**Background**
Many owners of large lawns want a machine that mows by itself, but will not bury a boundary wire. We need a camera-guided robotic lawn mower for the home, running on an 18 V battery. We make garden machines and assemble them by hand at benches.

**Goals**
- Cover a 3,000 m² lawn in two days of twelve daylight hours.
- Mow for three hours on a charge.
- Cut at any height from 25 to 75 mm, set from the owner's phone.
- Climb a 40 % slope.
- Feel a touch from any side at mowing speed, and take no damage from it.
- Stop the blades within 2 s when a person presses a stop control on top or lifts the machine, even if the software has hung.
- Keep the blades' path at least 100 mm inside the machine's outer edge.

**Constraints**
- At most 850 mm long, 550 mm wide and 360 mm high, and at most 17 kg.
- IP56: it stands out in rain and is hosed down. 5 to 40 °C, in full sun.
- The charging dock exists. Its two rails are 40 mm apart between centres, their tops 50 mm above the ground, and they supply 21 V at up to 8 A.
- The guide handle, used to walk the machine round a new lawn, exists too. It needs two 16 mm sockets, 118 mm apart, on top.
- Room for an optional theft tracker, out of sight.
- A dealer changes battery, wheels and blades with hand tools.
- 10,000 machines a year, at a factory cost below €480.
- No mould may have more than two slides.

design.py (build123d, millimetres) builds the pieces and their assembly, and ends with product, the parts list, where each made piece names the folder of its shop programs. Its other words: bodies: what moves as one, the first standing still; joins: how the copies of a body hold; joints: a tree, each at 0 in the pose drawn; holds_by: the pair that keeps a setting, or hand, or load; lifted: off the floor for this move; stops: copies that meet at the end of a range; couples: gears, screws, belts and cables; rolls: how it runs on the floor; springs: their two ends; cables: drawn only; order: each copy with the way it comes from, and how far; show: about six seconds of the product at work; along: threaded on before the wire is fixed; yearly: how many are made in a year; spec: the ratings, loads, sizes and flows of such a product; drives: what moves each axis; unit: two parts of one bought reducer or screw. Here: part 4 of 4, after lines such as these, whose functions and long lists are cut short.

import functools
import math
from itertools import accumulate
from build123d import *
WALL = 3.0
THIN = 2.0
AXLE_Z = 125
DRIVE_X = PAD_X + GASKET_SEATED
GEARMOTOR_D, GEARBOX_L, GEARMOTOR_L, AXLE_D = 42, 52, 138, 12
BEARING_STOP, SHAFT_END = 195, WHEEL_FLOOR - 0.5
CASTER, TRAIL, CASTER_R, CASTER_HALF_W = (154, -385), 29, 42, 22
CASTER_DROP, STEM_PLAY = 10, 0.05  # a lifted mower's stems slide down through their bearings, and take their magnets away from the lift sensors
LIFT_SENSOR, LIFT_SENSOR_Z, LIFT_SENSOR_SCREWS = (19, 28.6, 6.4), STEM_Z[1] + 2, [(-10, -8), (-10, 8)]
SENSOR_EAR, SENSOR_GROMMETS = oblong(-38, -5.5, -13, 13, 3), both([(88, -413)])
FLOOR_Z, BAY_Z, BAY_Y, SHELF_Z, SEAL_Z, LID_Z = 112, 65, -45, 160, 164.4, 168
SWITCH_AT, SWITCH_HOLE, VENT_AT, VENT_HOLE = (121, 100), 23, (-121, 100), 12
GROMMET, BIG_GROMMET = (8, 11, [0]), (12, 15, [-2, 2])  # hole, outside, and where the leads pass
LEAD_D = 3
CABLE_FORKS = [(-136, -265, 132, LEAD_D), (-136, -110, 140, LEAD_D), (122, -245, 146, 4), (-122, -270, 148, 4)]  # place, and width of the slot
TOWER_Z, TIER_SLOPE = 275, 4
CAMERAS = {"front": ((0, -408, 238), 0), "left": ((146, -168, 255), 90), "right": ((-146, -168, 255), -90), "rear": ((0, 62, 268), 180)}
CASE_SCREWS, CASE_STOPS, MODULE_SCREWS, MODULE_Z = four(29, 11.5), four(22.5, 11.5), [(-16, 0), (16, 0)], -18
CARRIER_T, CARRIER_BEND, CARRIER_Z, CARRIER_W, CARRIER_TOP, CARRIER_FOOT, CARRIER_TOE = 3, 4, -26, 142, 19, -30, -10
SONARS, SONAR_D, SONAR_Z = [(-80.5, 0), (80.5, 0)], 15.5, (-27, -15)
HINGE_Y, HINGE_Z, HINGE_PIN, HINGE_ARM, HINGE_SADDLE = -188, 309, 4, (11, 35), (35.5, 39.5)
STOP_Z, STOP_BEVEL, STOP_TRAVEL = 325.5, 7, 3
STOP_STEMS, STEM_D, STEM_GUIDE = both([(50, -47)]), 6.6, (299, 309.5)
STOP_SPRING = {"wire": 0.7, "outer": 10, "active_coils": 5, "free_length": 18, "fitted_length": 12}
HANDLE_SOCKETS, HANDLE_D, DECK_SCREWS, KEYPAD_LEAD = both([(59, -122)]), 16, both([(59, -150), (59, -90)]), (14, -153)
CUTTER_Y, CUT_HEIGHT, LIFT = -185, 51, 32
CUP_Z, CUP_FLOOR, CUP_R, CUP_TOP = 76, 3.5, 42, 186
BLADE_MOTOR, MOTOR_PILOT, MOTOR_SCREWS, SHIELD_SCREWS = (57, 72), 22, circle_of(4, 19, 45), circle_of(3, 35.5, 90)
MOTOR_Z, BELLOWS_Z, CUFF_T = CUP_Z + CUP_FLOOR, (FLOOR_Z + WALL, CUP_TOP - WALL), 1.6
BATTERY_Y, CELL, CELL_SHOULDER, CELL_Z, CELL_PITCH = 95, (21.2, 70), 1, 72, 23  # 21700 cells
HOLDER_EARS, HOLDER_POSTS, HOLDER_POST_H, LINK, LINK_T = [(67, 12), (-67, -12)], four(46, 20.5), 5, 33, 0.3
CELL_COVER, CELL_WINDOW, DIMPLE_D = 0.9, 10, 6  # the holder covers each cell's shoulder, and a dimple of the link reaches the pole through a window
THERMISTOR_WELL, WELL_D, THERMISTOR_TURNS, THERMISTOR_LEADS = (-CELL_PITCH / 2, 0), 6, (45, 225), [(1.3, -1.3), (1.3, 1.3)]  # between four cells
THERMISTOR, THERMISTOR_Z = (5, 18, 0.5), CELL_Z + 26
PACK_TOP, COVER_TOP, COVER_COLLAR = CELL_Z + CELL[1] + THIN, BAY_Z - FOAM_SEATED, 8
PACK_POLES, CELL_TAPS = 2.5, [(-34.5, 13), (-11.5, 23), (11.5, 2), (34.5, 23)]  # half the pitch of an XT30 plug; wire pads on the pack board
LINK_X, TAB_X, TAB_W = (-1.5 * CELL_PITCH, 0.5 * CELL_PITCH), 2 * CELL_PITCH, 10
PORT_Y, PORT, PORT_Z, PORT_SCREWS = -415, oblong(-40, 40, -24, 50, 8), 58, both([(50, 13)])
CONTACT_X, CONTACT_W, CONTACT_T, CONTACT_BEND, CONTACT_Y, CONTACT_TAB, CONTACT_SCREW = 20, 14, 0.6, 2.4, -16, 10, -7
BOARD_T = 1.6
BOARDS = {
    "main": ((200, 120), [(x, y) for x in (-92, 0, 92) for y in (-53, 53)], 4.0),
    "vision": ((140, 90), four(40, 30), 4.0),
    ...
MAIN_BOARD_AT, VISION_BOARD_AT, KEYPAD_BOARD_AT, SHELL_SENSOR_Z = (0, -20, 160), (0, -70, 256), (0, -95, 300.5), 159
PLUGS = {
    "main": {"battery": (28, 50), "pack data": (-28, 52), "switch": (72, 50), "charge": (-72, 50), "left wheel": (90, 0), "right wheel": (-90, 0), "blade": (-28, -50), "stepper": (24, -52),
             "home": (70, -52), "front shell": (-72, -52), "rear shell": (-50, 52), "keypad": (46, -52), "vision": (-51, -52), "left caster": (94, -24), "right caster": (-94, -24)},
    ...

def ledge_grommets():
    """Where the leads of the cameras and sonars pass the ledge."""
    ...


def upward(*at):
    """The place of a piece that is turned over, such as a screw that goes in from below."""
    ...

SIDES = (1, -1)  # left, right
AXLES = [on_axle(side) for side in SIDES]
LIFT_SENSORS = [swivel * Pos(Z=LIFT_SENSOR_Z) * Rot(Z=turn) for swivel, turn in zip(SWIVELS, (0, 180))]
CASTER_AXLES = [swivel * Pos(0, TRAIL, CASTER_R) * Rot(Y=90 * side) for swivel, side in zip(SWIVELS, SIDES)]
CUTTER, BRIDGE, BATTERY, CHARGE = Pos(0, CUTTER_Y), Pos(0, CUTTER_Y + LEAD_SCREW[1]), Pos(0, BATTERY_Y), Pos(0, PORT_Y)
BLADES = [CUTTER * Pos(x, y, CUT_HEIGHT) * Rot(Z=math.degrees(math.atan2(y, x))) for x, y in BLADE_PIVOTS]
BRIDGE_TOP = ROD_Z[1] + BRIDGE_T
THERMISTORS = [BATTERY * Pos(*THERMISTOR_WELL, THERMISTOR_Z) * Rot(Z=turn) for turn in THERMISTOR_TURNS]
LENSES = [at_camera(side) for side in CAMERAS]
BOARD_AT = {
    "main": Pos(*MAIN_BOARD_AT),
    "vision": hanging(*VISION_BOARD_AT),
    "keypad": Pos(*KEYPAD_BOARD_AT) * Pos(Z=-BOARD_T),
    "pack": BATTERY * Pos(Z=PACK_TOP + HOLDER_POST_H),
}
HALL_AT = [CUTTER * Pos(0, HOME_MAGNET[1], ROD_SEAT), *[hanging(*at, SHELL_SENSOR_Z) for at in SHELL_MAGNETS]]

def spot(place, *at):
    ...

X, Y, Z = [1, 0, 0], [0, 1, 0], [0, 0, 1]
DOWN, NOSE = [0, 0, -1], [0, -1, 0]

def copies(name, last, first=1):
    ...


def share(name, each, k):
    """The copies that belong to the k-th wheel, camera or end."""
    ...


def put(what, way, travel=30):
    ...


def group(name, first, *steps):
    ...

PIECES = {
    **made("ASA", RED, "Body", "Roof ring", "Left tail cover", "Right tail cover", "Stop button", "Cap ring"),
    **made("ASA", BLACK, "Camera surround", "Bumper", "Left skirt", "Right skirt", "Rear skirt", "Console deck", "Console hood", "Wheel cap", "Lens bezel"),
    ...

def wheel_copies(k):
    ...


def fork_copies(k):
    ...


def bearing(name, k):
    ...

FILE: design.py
def drive_steps(k):
    out, back = [SIDES[k - 1], 0, 0], [-SIDES[k - 1], 0, 0]
    return [
        group(f"housing {k}", f"Axle housing-{k}", put(bearing("Axle", 2 * k - 1), back), put(bearing("Axle", 2 * k), back), put(f"Shaft seal-{k}", out)),
        put(f"Drive gasket-{k}", out), put([f"Wheel motor-{k}", f"Wheel motor shaft-{k}"], out, 160), put(f"Axle O-ring-{k}", out, 70), put(f"@housing {k}", out, 70), put(share("Drive screw", 4, k), out),
        put(f"Wheel hub-{k}", out), put(f"Hub washer-{k}", out), put(f"Hub screw-{k}", out),
    ]


def caster_steps(k):
    out, back = [SIDES[k - 1], 0, 0], [-SIDES[k - 1], 0, 0]
    return [
        group(f"caster wheel {k}", f"Caster wheel half-{2 * k - 1}", put(f"Caster wheel half-{2 * k}", back), put(f"Caster sleeve-{k}", out, 60)),
        group(f"caster {k}", f"Caster fork-{k}", put(f"Caster stem-{k}", Z), put(f"Stem magnet-{k}", Z), put(f"@caster wheel {k}", DOWN, 70),
              put(f"Caster washer-{2 * k - 1}", back), put(f"Caster bolt-{k}", back, 80), put(f"Caster washer-{2 * k}", out), put(f"Caster nut-{k}", out)),
        put(bearing("Swivel", 2 * k - 1), DOWN), put(f"Swivel spacer-{k}", Z, 50), put(bearing("Swivel", 2 * k), Z), put(f"@caster {k}", DOWN, 80), put(f"Stem clip-{k}", [-1, 0, 0], 12),
    ]


def wheel_steps(k):
    out = [SIDES[k - 1], 0, 0]
    return [
        {"group": f"wheel {k}", "steps": [{"put": [f"Wheel-{k}"]}, {"put": [f"Tyre-{k}"], "in_place": "poured"}]},  # the tyre is injected onto the wheel in a second mould
        put(f"@wheel {k}", out, 70), put(share("Wheel washer", 3, k), out), put(share("Wheel bolt", 3, k), out), put(f"Cap ring-{k}", out), put(f"Wheel cap-{k}", out),
    ]


def camera_steps(k):
    place = LENSES[k - 1]
    out = [round(a - b) for a, b in zip(spot(place, 0, 0, 1), spot(place, 0, 0, 0))]
    back = [-v for v in out]
    bar = [put("Sensor bar-1", out, 40), put(copies("Sensor bar screw", 2), out), put(copies("Sonar", 2), out)] if k == 1 else []  # its apron covers the carrier's screws
    return [
        group(f"camera {k}", f"Camera housing-{k}", put(share("Lamp window", 2, k), out), put(f"Camera module-{k}", back), put(share("Camera module screw", 2, k), back),
              put(f"Camera gasket-{k}", back), put(f"Camera carrier-{k}", back, 40), put(share("Camera housing screw", 4, k), back), put(f"Camera grommet-{k}", back)),
        put(f"@camera {k}", Z, 70), put(share("Carrier screw", 2, k), Z, 15), *bar, put(f"Lens O-ring-{k}", out), put(f"Lens protector-{k}", out), put(f"Lens bezel-{k}", out),
    ]


ORDER = [
    {"put": ["Lower chassis-1"]},
    put("Charge grommet-1", Z), put(["Power switch-1", "Power switch rocker-1"], DOWN, 40), put("Vent-1", DOWN),
    group("charge port", "Charge holder-1", put(copies("Charge contact", 2), DOWN), put(copies("Contact screw", 2), DOWN)),
    put("@charge port", DOWN), put(copies("Port screw", 2), DOWN),
    put(copies("Guide rod", 2), Z), put("Hall board-1", Z), put(copies("Hall board screw", 2), Z),
    group("bellows", "Bellows-1", put("Floor clamp-1", Z, 80), put("Bellows clamp-1", Z)),  # both clamps ride on their cuffs, and are crimped once these are on their collars
    group("cutter", "Motor cup-1", put("Home magnet-1", DOWN), put("Motor O-ring-1", Z, 130),
          put("Lead nut-1", Z), put(copies("Lead nut screw", 4), Z), put(["Blade motor-1", "Blade motor shaft-1"], Z, 150), put(copies("Blade motor screw", 4), DOWN),
          put("@bellows", DOWN, 120)),
    put("@cutter", Z, 160),
    group("lift", "Lift bridge-1", put(["Lift motor-1", "Lead screw-1"], Z, 110), put(copies("Lift motor screw", 4), DOWN)),
    put("@lift", Z, 120), put(copies("Bridge screw", 4), Z), put(copies("Rod screw", 2), Z),
    *drive_steps(1), *drive_steps(2), *caster_steps(1), *caster_steps(2),
    put("Main board-1", Z), put(copies("Main board screw", 6), Z),
    group("computer", "Vision board-1", put("Processor module-1", DOWN), put("Thermal pad-1", DOWN), put("Heat spreader-1", DOWN)),
    group("stop button", "Stop button-1", put(copies("Stop magnet", 2), DOWN)),
    group("cover", "Keypad cover-1", put("Catch magnet-2", DOWN)),
    group("hood", "Console hood-1", put("Phone panel-1", Z)),
    group("console", "Console deck-1", put("Keypad film-1", Z), put("Keypad board-1", DOWN, 40), put(copies("Keypad board screw", 6), DOWN), put("Catch magnet-1", Z), put("@cover", Z),
          put("@hood", Z), put(copies("Hood screw", 4), DOWN), put(copies("Stop spring", 2), Z), put("@stop button", Z, 40), put(copies("Stop washer", 2), DOWN), put(copies("Stop screw", 2), DOWN), put("Console gasket-1", DOWN)),
    group("lid", "Upper chassis-1", put("Main seal-1", DOWN), put(copies("Hall board", 3, 2), DOWN), put(copies("Hall board screw", 6, 3), DOWN),
          put(copies("Lift sensor", 2), Z), put(copies("Lift sensor screw", 4), Z), put(copies("Lid grommet", 2), Z), put(copies("Ledge grommet", 6), Z), *(step for k in range(1, len(CAMERAS) + 1) for step in camera_steps(k)),
          put("@console", Z, 40), put(copies("Deck screw", 4), DOWN), put("@computer", DOWN, 110), put(copies("Vision board screw", 4), DOWN)),
    put("@lid", Z, 120), put(copies("Lid screw", 14), Z),
    group("battery", "Cell holder-2", put(copies("Cell", 10), Z), put(copies("Cell thermistor", 2), Z, 50), put("Cell holder-1", Z), put([*copies("Cell link", 2), "Cell tab-1"], Z), put([*copies("Cell link", 4, 3), "Cell tab-2"], DOWN),
          put("Pack board-1", Z), put(copies("Pack board screw", 4), Z), put("Battery pad-1", DOWN)),
    put("@battery", DOWN, 110), put(copies("Pack screw", 2), DOWN), put("Battery gasket-1", DOWN), put("Battery cover-1", DOWN), put(copies("Battery cover screw", 8), DOWN),
    put("Blade shield-1", DOWN, 40), put(copies("Shield screw", 3), DOWN), put("Key-1", X, 10), put("Blade hub-1", DOWN), put("Spindle washer-1", DOWN), put("Spindle screw-1", DOWN),
    group("disc", "Blade disc-1", put(copies("Blade insert", 4), DOWN), put(copies("Blade", 4), DOWN), put(copies("Blade screw", 4), DOWN)),
    put("@disc", DOWN), put(copies("Disc screw", 3), DOWN),
    group("canopy", "Camera surround-1", put("Shell magnet-1", DOWN), put("Roof ring-1", Z, 60), put(copies("Roof screw", 10), DOWN)),
    group("shell", "Body-1", put(copies("Post insert", 4), DOWN), put("Shell magnet-2", DOWN), put(["Left tail cover-1", "Right tail cover-1"], Z), put(copies("Tail cover screw", 4), DOWN),
          put("@canopy", Z, 150), put(copies("Surround screw", 12), DOWN), put(["Bumper-1", "Left skirt-1", "Right skirt-1", "Rear skirt-1"], DOWN, 170), put(copies("Skirt screw", 14), DOWN),
          *(put([f"Shell post {part}-{k}" for part in ("stud", "rubber", "foot")], DOWN) for k in range(1, 5))),
    put("@shell", Z, 300), put(copies("Post washer", 4), DOWN), put(copies("Post screw", 4), DOWN),
    *wheel_steps(1), *wheel_steps(2),
]


def lead(d, finish, *stages):
    """A cable by stages: a point that it passes, or a straight run [from, to] that it keeps to; a body's name after a run makes it move with that body."""
    stops = []
    for stage in stages:
        run, body = (stage[:2], stage[2:] or ["chassis"]) if isinstance(stage, list) else ([stage], ["chassis"])
        stops += [(body[0], Vector(*p), Vector(*run[-1]) - Vector(*run[0])) for p in run]
    through = []
    for k, (body, p, way) in enumerate(stops):
        way = way if way.length else sum(((b[1] - a[1]).normalized() for a, b in zip(stops[max(k - 1, 0):k + 1], stops[max(k, 1):k + 2])), Vector())
        through.append([body, [round(v, 1) for v in p], [round(v, 3) for v in way.normalized()]])
    return {"d": d, "finish": finish, "through": through}


def run(place, x, y, z0, z1):
    return [spot(place, x, y, z0), spot(place, x, y, z1)]


def plug(board, name, aside=0, height=7):
    """The run into a socket, from above."""
    x, y = PLUGS[board][name]
    return run(BOARD_AT[board], x + aside, y, BOARD_T + 13, BOARD_T + height)


def camera_lead(k, name, *points):
    back = run(LENSES[k], 0, 0, MODULE_Z - BOARD_T, CARRIER_Z - CARRIER_T - 1.5) if k < len(LENSES) else run(LENSES[0], *SONARS[k - len(LENSES)], SONAR_Z[0], SONAR_Z[0] - 3)
    return lead(LEAD_D, "black rubber", back, run(ledge_grommets()[k], 0, 0, 2, -WALL - 2), *points, plug("vision", name, height=6))


def hall_lead(k, name, *points):
    """A sheathed cable of four cores: supply, ground, clock and data."""
    end = BOARDS["hall"][0][0] / 2
    return lead(4, "grey rubber", [spot(HALL_AT[k], x, 0, BOARD_T + 2) for x in (end - 2, end + 4)], *points, plug("main", name))


def caster_lead(k, name, fork):
    """A lift sensor's lead: through the lid, and back along the wall over the lead that lies in that fork."""
    s, (width, _, height) = SIDES[k], LIFT_SENSOR
    return lead(LEAD_D, "grey rubber", [spot(LIFT_SENSORS[k], x - width, 0, height / 4) for x in (4, 0)], (s * 104, -404, 188), run(Pos(*SENSOR_GROMMETS[k], LID_Z), 0, 0, WALL + 2, -2),
                (s * 91, -392, 147), (s * 103, -338, 153), forked(fork, 3.6), (s * 127, -130, 172), (s * 110, -68, 194), plug("main", name))


def forked(k, rise=0):
    """The run through a cable fork, toward the tail."""
    x, y, z, _ = CABLE_FORKS[k]
    return [[x, y + dy, z + rise] for dy in (-4, 4)]


def flank_lead(d, colour, pad, way, reach):
    """A lead from a link under the cells, up the pack's flank to its pad on the board."""
    low, high, start = CELL_Z - CELL_COVER - LINK_T, PACK_TOP + HOLDER_POST_H + BOARD_T, -11 * way[1]
    path = [(start, low), (start + 6, low - 3.5), (reach - 3, low - 3), (reach, low + 5), (reach, high - 5), (reach - 0.5, high + 4), (2, high + 5), (0, high)]
    return lead(d, colour, *[(pad[0] + way[0] * out, BATTERY_Y + pad[1] + way[1] * out, z) for out, z in path])


CABLES = [
    *[lead(d, colour, run(BOARD_AT["pack"], *at, CELL_COVER + LINK_T - THIN - HOLDER_POST_H, 0)) for d, at, colour in ((3.2, (TAB_X, 0), "red rubber"), *((1.2, at, "white rubber") for at in CELL_TAPS[::2]))],
    flank_lead(3.2, "black rubber", (-TAB_X, 0), (-1, 0), 22),
    *[flank_lead(1.2, "white rubber", at, (0, 1), 7) for at in CELL_TAPS[1::2]],
    *[lead(0.8, "white rubber", run(place, 5.4, y, THERMISTOR[1], THERMISTOR[1] + 1), run(place, x, y, THERMISTOR[1] + 12, PACK_TOP + HOLDER_POST_H - THERMISTOR_Z)) for place in THERMISTORS for x, y in THERMISTOR_LEADS],
    # The pack's leads are 270 long and lie in a loop over the main board: they reach 110 out of the bay's mouth, where the pack is plugged in
    *[lead(3.2, colour, plug("pack", "battery", PACK_POLES * s)[::-1], (21 + 2 * s, 79 - s, 180), (-1 + 2 * s, 50 - s, 184), (-13 + 2.5 * s, -14, 190), (8, -46 + 2.5 * s, 192), (29 - 2.5 * s, -18, 193), (28, 14, 194 - 2 * s),
           plug("main", "battery", PACK_POLES * s)) for s, colour in ((1, "red rubber"), (-1, "black rubber"))],
    lead(4, "grey rubber", plug("pack", "pack data", height=6)[::-1], (-28, 78, 179), (-35, 50, 183), (-52, -14, 190), (-39, -48, 194), (-25, -20, 196), (-27, 14, 194), plug("main", "pack data")),
    *[lead(3.2, "red rubber", run(upward(*SWITCH_AT, BAY_Z), 0, 3.5 * s, -25, -40), (118 + 2 * s, 78, 145), (108 + 2 * s, 48, 168), (90 + 2 * s, 38, 194 + 2 * s), plug("main", "switch", -2.5 * s)) for s in SIDES],
    *[lead(LEAD_D, colour, (s * CONTACT_X, PORT_Y + CONTACT_Y, PORT_Z - CONTACT_T + CONTACT_TAB), run(CHARGE, BIG_GROMMET[2][1] * s, 0, FLOOR_Z - 2, FLOOR_Z + 5), (-25, -395, 134 + 2 * s), (-102, -332, 132 + 2 * s), forked(0, 2 * s), forked(1, 2 * s),
           (-122, -35, 185 + 2 * s), (-88, 16, 200 + 2 * s), plug("main", "charge", 2.5 * s)) for s, colour in ((1, "red rubber"), (-1, "black rubber"))],
    *[lead(5, "black rubber", run(axle, 0, 0, DRIVE_X - GEARMOTOR_L, DRIVE_X - GEARMOTOR_L - 4), (s * 8, 15, 129), (s * 26, 33, 141), (s * 46, 48, 148), (s * 58, 48, 185), (s * 78, 14, 212), plug("main", f"{name} wheel")) for s, axle, name in zip(SIDES, AXLES, ("left", "right"))],
    lead(6, "black rubber", [*run(CUTTER, 0, 0, MOTOR_Z + BLADE_MOTOR[1], CUP_TOP + 26), "cutter"], [(-28, -124, 222), (-28, -118, 214)], (-28, -88, 200), plug("main", "blade")),
    lead(4, "grey rubber", [spot(BRIDGE, 0, y, BRIDGE_TOP + 28) for y in (21.15, 25)], (30, -218, 256), (64, -185, 240), (60, -125, 205), (32, -86, 196), plug("main", "stepper")),
    hall_lead(0, "home", (50, -296, 135), (102, -296, 140), forked(2), (118, -125, 170), (84, -82, 194)),
    hall_lead(1, "front shell", (-58, -422, 150), (-76, -385, 143), (-98, -345, 148), forked(3), (-118, -125, 170), (-86, -82, 194)),
    caster_lead(0, "left caster", 2),
    caster_lead(1, "right caster", 3),
    hall_lead(2, "rear shell", (-72, 143, 153), (-101, 118, 152), (-98, 68, 152), (-86, 49, 170), (-64, 42, 198)),
    lead(4, "grey rubber", run(Pos(*KEYPAD_LEAD), 0, 0, KEYPAD_BOARD_AT[2] - BOARD_T - 6, TOWER_Z - 8), (24, -146, 232), (42, -116, 206), (46, -88, 198), plug("main", "keypad")),
    lead(5, "grey rubber", plug("vision", "main")[::-1], (-57, -58, 208), plug("main", "vision")),
    camera_lead(0, "front", (22, -350, 180), (95, -312, 182), (108, -245, 186), (98, -150, 196), (68, -110, 220)),
    camera_lead(1, "left", (98, -148, 204), (82, -100, 205), (65, -66, 222)),
    camera_lead(2, "right", (-98, -148, 198), (-68, -92, 218)),
    camera_lead(3, "rear", (20, 6, 205), (54, -24, 211)),
    camera_lead(4, "right sonar", (-88, -342, 182), (-112, -290, 186), (-112, -200, 186), (-88, -130, 190), (-66, -108, 222)),
    camera_lead(5, "left sonar", (88, -342, 184), (114, -290, 190), (116, -200, 190), (98, -118, 192), (68, -86, 220)),
]

product = {
    "name": "Camera-guided robotic lawn mower",
    "yearly": 10000,
    "pieces": PIECES,
    "bodies": {
        "chassis": ["Lower chassis-1"],
        "left wheel": wheel_copies(1),
        "right wheel": wheel_copies(2),
        "left swivel": [*share("Swivel bearing inner ring", 2, 1), "Swivel spacer-1"],
        "right swivel": [*share("Swivel bearing inner ring", 2, 2), "Swivel spacer-2"],
        "left fork": fork_copies(1),
        "right fork": fork_copies(2),
        "left caster": share("Caster wheel half", 2, 1),
        "right caster": share("Caster wheel half", 2, 2),
        "cutter": ["Motor cup-1", "Blade motor-1", "Blade shield-1", "Lead nut-1", "Home magnet-1", "Bellows clamp-1", "Motor O-ring-1", *copies("Blade motor screw", 4), *copies("Shield screw", 3), *copies("Lead nut screw", 4)],
        "lead screw": ["Lead screw-1"],
        "disc": ["Blade motor shaft-1", "Key-1", "Blade hub-1", "Spindle washer-1", "Spindle screw-1", "Blade disc-1", *copies("Disc screw", 3), *copies("Blade insert", 4), *copies("Blade screw", 4)],
        **{f"blade {k}": [f"Blade-{k}"] for k in range(1, 5)},
        "cover": ["Keypad cover-1", "Catch magnet-2"],
        "stop": ["Stop button-1", *copies("Stop magnet", 2), *copies("Stop washer", 2), *copies("Stop screw", 2)],
        "rocker": ["Power switch rocker-1"],
    },
    "joins": [
        *[[name, "Lower chassis-1", "snap"] for name in ("Power switch-1", "Vent-1", "Charge grommet-1")],
        *[[name, "Upper chassis-1", "snap"] for name in copies("Ledge grommet", 6) + copies("Lid grommet", 2)],
        *[[f"Camera grommet-{k}", f"Camera carrier-{k}", "snap"] for k in range(1, 5)],
        *[[name, "Lower chassis-1", "press"] for name in copies("Guide rod", 2) + copies("Swivel bearing outer ring", 4)],  # in reamed seats; the rods are knurled, the rings lie on their flanges
        *[[cell, holder, "glue"] for cell in copies("Cell", 10) for holder in copies("Cell holder", 2)],
        *[[link, cell, "weld"] for link, first, last in (("Cell link-1", 1, 4), ("Cell link-2", 5, 8), ("Cell tab-1", 9, 10), ("Cell link-3", 7, 10), ("Cell link-4", 3, 6), ("Cell tab-2", 1, 2)) for cell in copies("Cell", last, first)],
        ["Cell thermistor-1", "Cell-6", "glue"], ["Cell thermistor-2", "Cell-3", "glue"], ["Battery pad-1", "Cell holder-2", "glue"],
        ["Processor module-1", "Vision board-1", "solder"],
        *[[name, f"Axle housing-{k}", "press"] for k in (1, 2) for name in (*share("Axle bearing outer ring", 2, k), f"Shaft seal-{k}")],
        *[[name, f"Wheel motor shaft-{k}", "glue"] for k in (1, 2) for name in share("Axle bearing inner ring", 2, k)],  # slip fits, with a medium-strength anaerobic retaining compound in the bores
        *[join for k in (1, 2) for join in ([f"Tyre-{k}", f"Wheel-{k}", "overmould"], [f"Wheel cap-{k}", f"Wheel-{k}", "snap"], [f"Caster stem-{k}", f"Caster fork-{k}", "press"], [*share("Caster wheel half", 2, k), "weld"])],
        ["Floor clamp-1", "Bellows-1", "clamp"],  # the other clamp holds the upper cuff on the cup in the same way
        *[[name, "Blade disc-1", "press"] for name in copies("Blade insert", 4)],  # knurled, and melted in
        *[[name, f"Camera housing-{k}", how] for k in range(1, 5) for name, how in (*((window, "glue") for window in share("Lamp window", 2, k)), (f"Lens bezel-{k}", "snap"))],
        *[[name, "Sensor bar-1", "glue"] for name in copies("Sonar", 2)],
        ["Keypad film-1", "Console deck-1", "glue"], ["Phone panel-1", "Console hood-1", "glue"], ["Console gasket-1", "Console deck-1", "glue"],
        ["Catch magnet-1", "Console deck-1", "glue"], ["Catch magnet-2", "Keypad cover-1", "glue"],
        *[[name, "Body-1", "press"] for name in copies("Post insert", 4)],  # knurled, and melted in
        ["Home magnet-1", "Motor cup-1", "glue"], ["Shell magnet-1", "Camera surround-1", "glue"], ["Shell magnet-2", "Body-1", "glue"],
        *[join for k in (1, 2) for join in ([f"Stop magnet-{k}", "Stop button-1", "glue"], [f"Stem magnet-{k}", f"Caster stem-{k}", "glue"])],
    ],
    "joints": [
        *[joint for name, side, axle in zip(("left", "right"), SIDES, CASTER_AXLES) for joint in (
            {"name": f"{name} wheel", "type": "hinge", "on": "chassis", "moves": f"{name} wheel", "at": [side * BEARING_STOP, 0, AXLE_Z], "axis": X},
            {"name": f"{name} swivel", "type": "hinge", "on": "chassis", "moves": f"{name} swivel", "at": [side * CASTER[0], CASTER[1], FLOOR_Z], "axis": Z},
            {"name": f"{name} drop", "type": "slide", "on": f"{name} swivel", "moves": f"{name} fork", "at": [side * CASTER[0], CASTER[1], FLOOR_Z], "axis": DOWN, "range": [0, CASTER_DROP], "holds_by": "load", "lifted": True},
            {"name": f"{name} caster", "type": "hinge", "on": f"{name} fork", "moves": f"{name} caster", "at": spot(axle, 0, 0, 0), "axis": X})],
        {"name": "lift", "type": "slide", "on": "chassis", "moves": "cutter", "at": spot(BRIDGE, 0, 0, CUP_TOP), "axis": Z, "range": [-LIFT, LIFT]},
        {"name": "lead screw", "type": "hinge", "on": "chassis", "moves": "lead screw", "at": spot(BRIDGE, 0, 0, BRIDGE_TOP), "axis": Z},
        {"name": "blade disc", "type": "hinge", "on": "cutter", "moves": "disc", "at": spot(CUTTER, 0, 0, CUP_Z), "axis": Z},
        *[{"name": f"blade {k}", "type": "hinge", "on": "disc", "moves": f"blade {k}", "at": spot(place, 0, 0, 0), "axis": Z, "holds_by": "load"} for k, place in enumerate(BLADES, 1)],
        {"name": "cover", "type": "hinge", "on": "chassis", "moves": "cover", "at": [0, HINGE_Y, HINGE_Z], "axis": X, "range": [0, 90], "holds_by": "hand"},  # shut, its magnets hold it with about 6 N
        {"name": "stop", "type": "slide", "on": "chassis", "moves": "stop", "at": [0, STOP_STEMS[0][1], STEM_GUIDE[1]], "axis": DOWN, "range": [0, STOP_TRAVEL]},
        {"name": "power", "type": "hinge", "on": "chassis", "moves": "rocker", "at": [*SWITCH_AT, BAY_Z], "axis": [-1, 0, 0], "range": [0, 20], "holds_by": ["Power switch-1", "Power switch rocker-1"]},
    ],
    "stops": [
        {"joint": "lift", "at": -LIFT, "between": ["Motor cup-1", "Lower chassis-1"]},
        {"joint": "lift", "at": LIFT, "between": ["Motor cup-1", "Lift bridge-1"]},
        *[stop for k, name in enumerate(("left drop", "right drop"), 1) for stop in (
            {"joint": name, "at": 0, "between": [f"Caster stem-{k}", f"Swivel bearing inner ring-{2 * k - 1}"]},
            {"joint": name, "at": CASTER_DROP, "between": [f"Stem clip-{k}", f"Swivel bearing inner ring-{2 * k}"]})],
        {"joint": "stop", "at": 0, "between": ["Stop washer-1", "Console deck-1"]},
        {"joint": "stop", "at": STOP_TRAVEL, "between": ["Stop button-1", "Console deck-1"]},
        *[{"joint": "cover", "at": at, "between": ["Keypad cover-1", "Console deck-1"]} for at in (0, 90)],
    ],
    "couples": [{"follows": "lead screw", "drive": "lift", "ratio": -180, "between": ["Lead screw-1", "Lead nut-1"], "unit": True}],
    "springs": [
        *[{"copy": f"Stop spring-{k}", "from": ["chassis", [*p, STEM_GUIDE[1]]], "to": ["stop", [*p, STEM_GUIDE[1] + STOP_SPRING["fitted_length"]]]} for k, p in enumerate(STOP_STEMS, 1)],
        {"copy": "Bellows-1", "from": ["chassis", [0, CUTTER_Y, BELLOWS_Z[0]]], "to": ["cutter", [0, CUTTER_Y, BELLOWS_Z[1]]]},  # a seal that folds with the lift; it is not there to push
    ],
    "rolls": {"along": NOSE, "wheels": [["left wheel", "Tyre-1"], ["right wheel", "Tyre-2"], ["left caster", "Caster wheel half-1"], ["right caster", "Caster wheel half-3"]]},
    "drives": [
        *[{"joint": f"{name} wheel", "by": [f"Wheel motor-{k}", f"Wheel motor shaft-{k}"], "rated": 5, "peak": 15, "speed": 276} for k, name in enumerate(("left", "right"), 1)],
        {"joint": "lift", "by": ["Lift motor-1", "Lead screw-1"], "rated": 100, "peak": 120, "speed": 4},
        {"joint": "blade disc", "by": ["Blade motor-1", "Blade motor shaft-1"], "rated": 0.3, "peak": 0.45, "speed": 17100},
    ],
    # Rails: 18 V (15 to 21) from the 5S2P pack through its protection board, which needs no host, the 15 A fuse and the power switch;
    #   21 V 8 A from the charge contacts through an ideal diode and a 12 A fuse to the pack's side of that switch, so that a docked mower that is switched off stays dead;
    #   18 V for the drives' transistors behind the safety relay, 12 A at their rated loads and held to 14 A by the controller, which precharges this rail and sees by its voltage whether the relay has opened;
    #   18 V 0.1 A for the three gate drivers ahead of the relay; 5 V 3 A from a step-down converter; 3.3 V 0.3 A from a regulator.
    # Wheel motors (2.5 A, 7.5 peak) and blade motor (5.5 A, 8 peak): a three-phase driver each, which its shunt limits to that peak, set up over SPI, cables to "left wheel", "right wheel" and "blade" with the Hall signals.
    #   Whenever the relay's coil is off, a diode raises all three brake inputs and the windings are shorted: the disc stops within a second. The same signal cuts off the coils of the wheels' spring-applied brakes,
    #   which are fed from behind the relay through the wheels' cables, at 12 V to release and 6 V to stay released. On its own the mower drives forward at 0.4 m/s at most, and back at 0.1, only over ground that the cameras have just seen clear.
    # Lift motor (1.3 A): stepper driver, cable "stepper". Home, front and rear shell Hall boards: three-axis sensors on the controller's I2C bus, a cable each.
    # Lift sensors: cables "left caster" and "right caster" to the controller; when both casters have dropped, two transistors open the relay's coil circuit without it.
    # Stop button: two channels, each with its own magnet, Hall sensor and window comparator on the keypad board, cable "keypad". A channel drives its line high only between 15 and 33 mT
    #   (26 at rest, 40 to 50 pressed), so a press, a lost magnet or a broken supply, ground or signal core opens the relay's coil circuit. The controller keeps it open until the code is entered.
    # Four cameras and two sonars: 5 V and data from the vision board, a cable each; the vision board takes 5 V and CAN by cable "vision". No fan.
    # Cell thermistors: one to the protection board, the other by cable "pack data" to the controller, with no link to the cells.
    # The six cables from the main board to the lid are 150 longer than drawn, so that the lid can be raised and unplugged
    "cables": CABLES,
    "order": ORDER,
    "show": [
        {"move": {"cover": 80}, "seconds": 0.7},
        {"move": {"cover": 0, "lift": -LIFT}, "seconds": 1},
        {"move": {"roll": 500, "blade disc": -2160}, "seconds": 2.2, "steady": True},
        {"move": {"left swivel": 35, "right swivel": 35, "blade disc": -2880}, "seconds": 0.6},
        {"move": {"left swivel": 0, "right swivel": 0, "blade disc": -3600}, "seconds": 0.6},
        {"move": {"stop": STOP_TRAVEL}, "seconds": 0.3},
        {"move": {"stop": 0, "lift": LIFT}, "seconds": 1},
    ],
    "spec": {"size": [760, 500, 326], "grams": 15000, "volts": 18, "watts": 48, "ip": 56, "run_hours": 3},
}
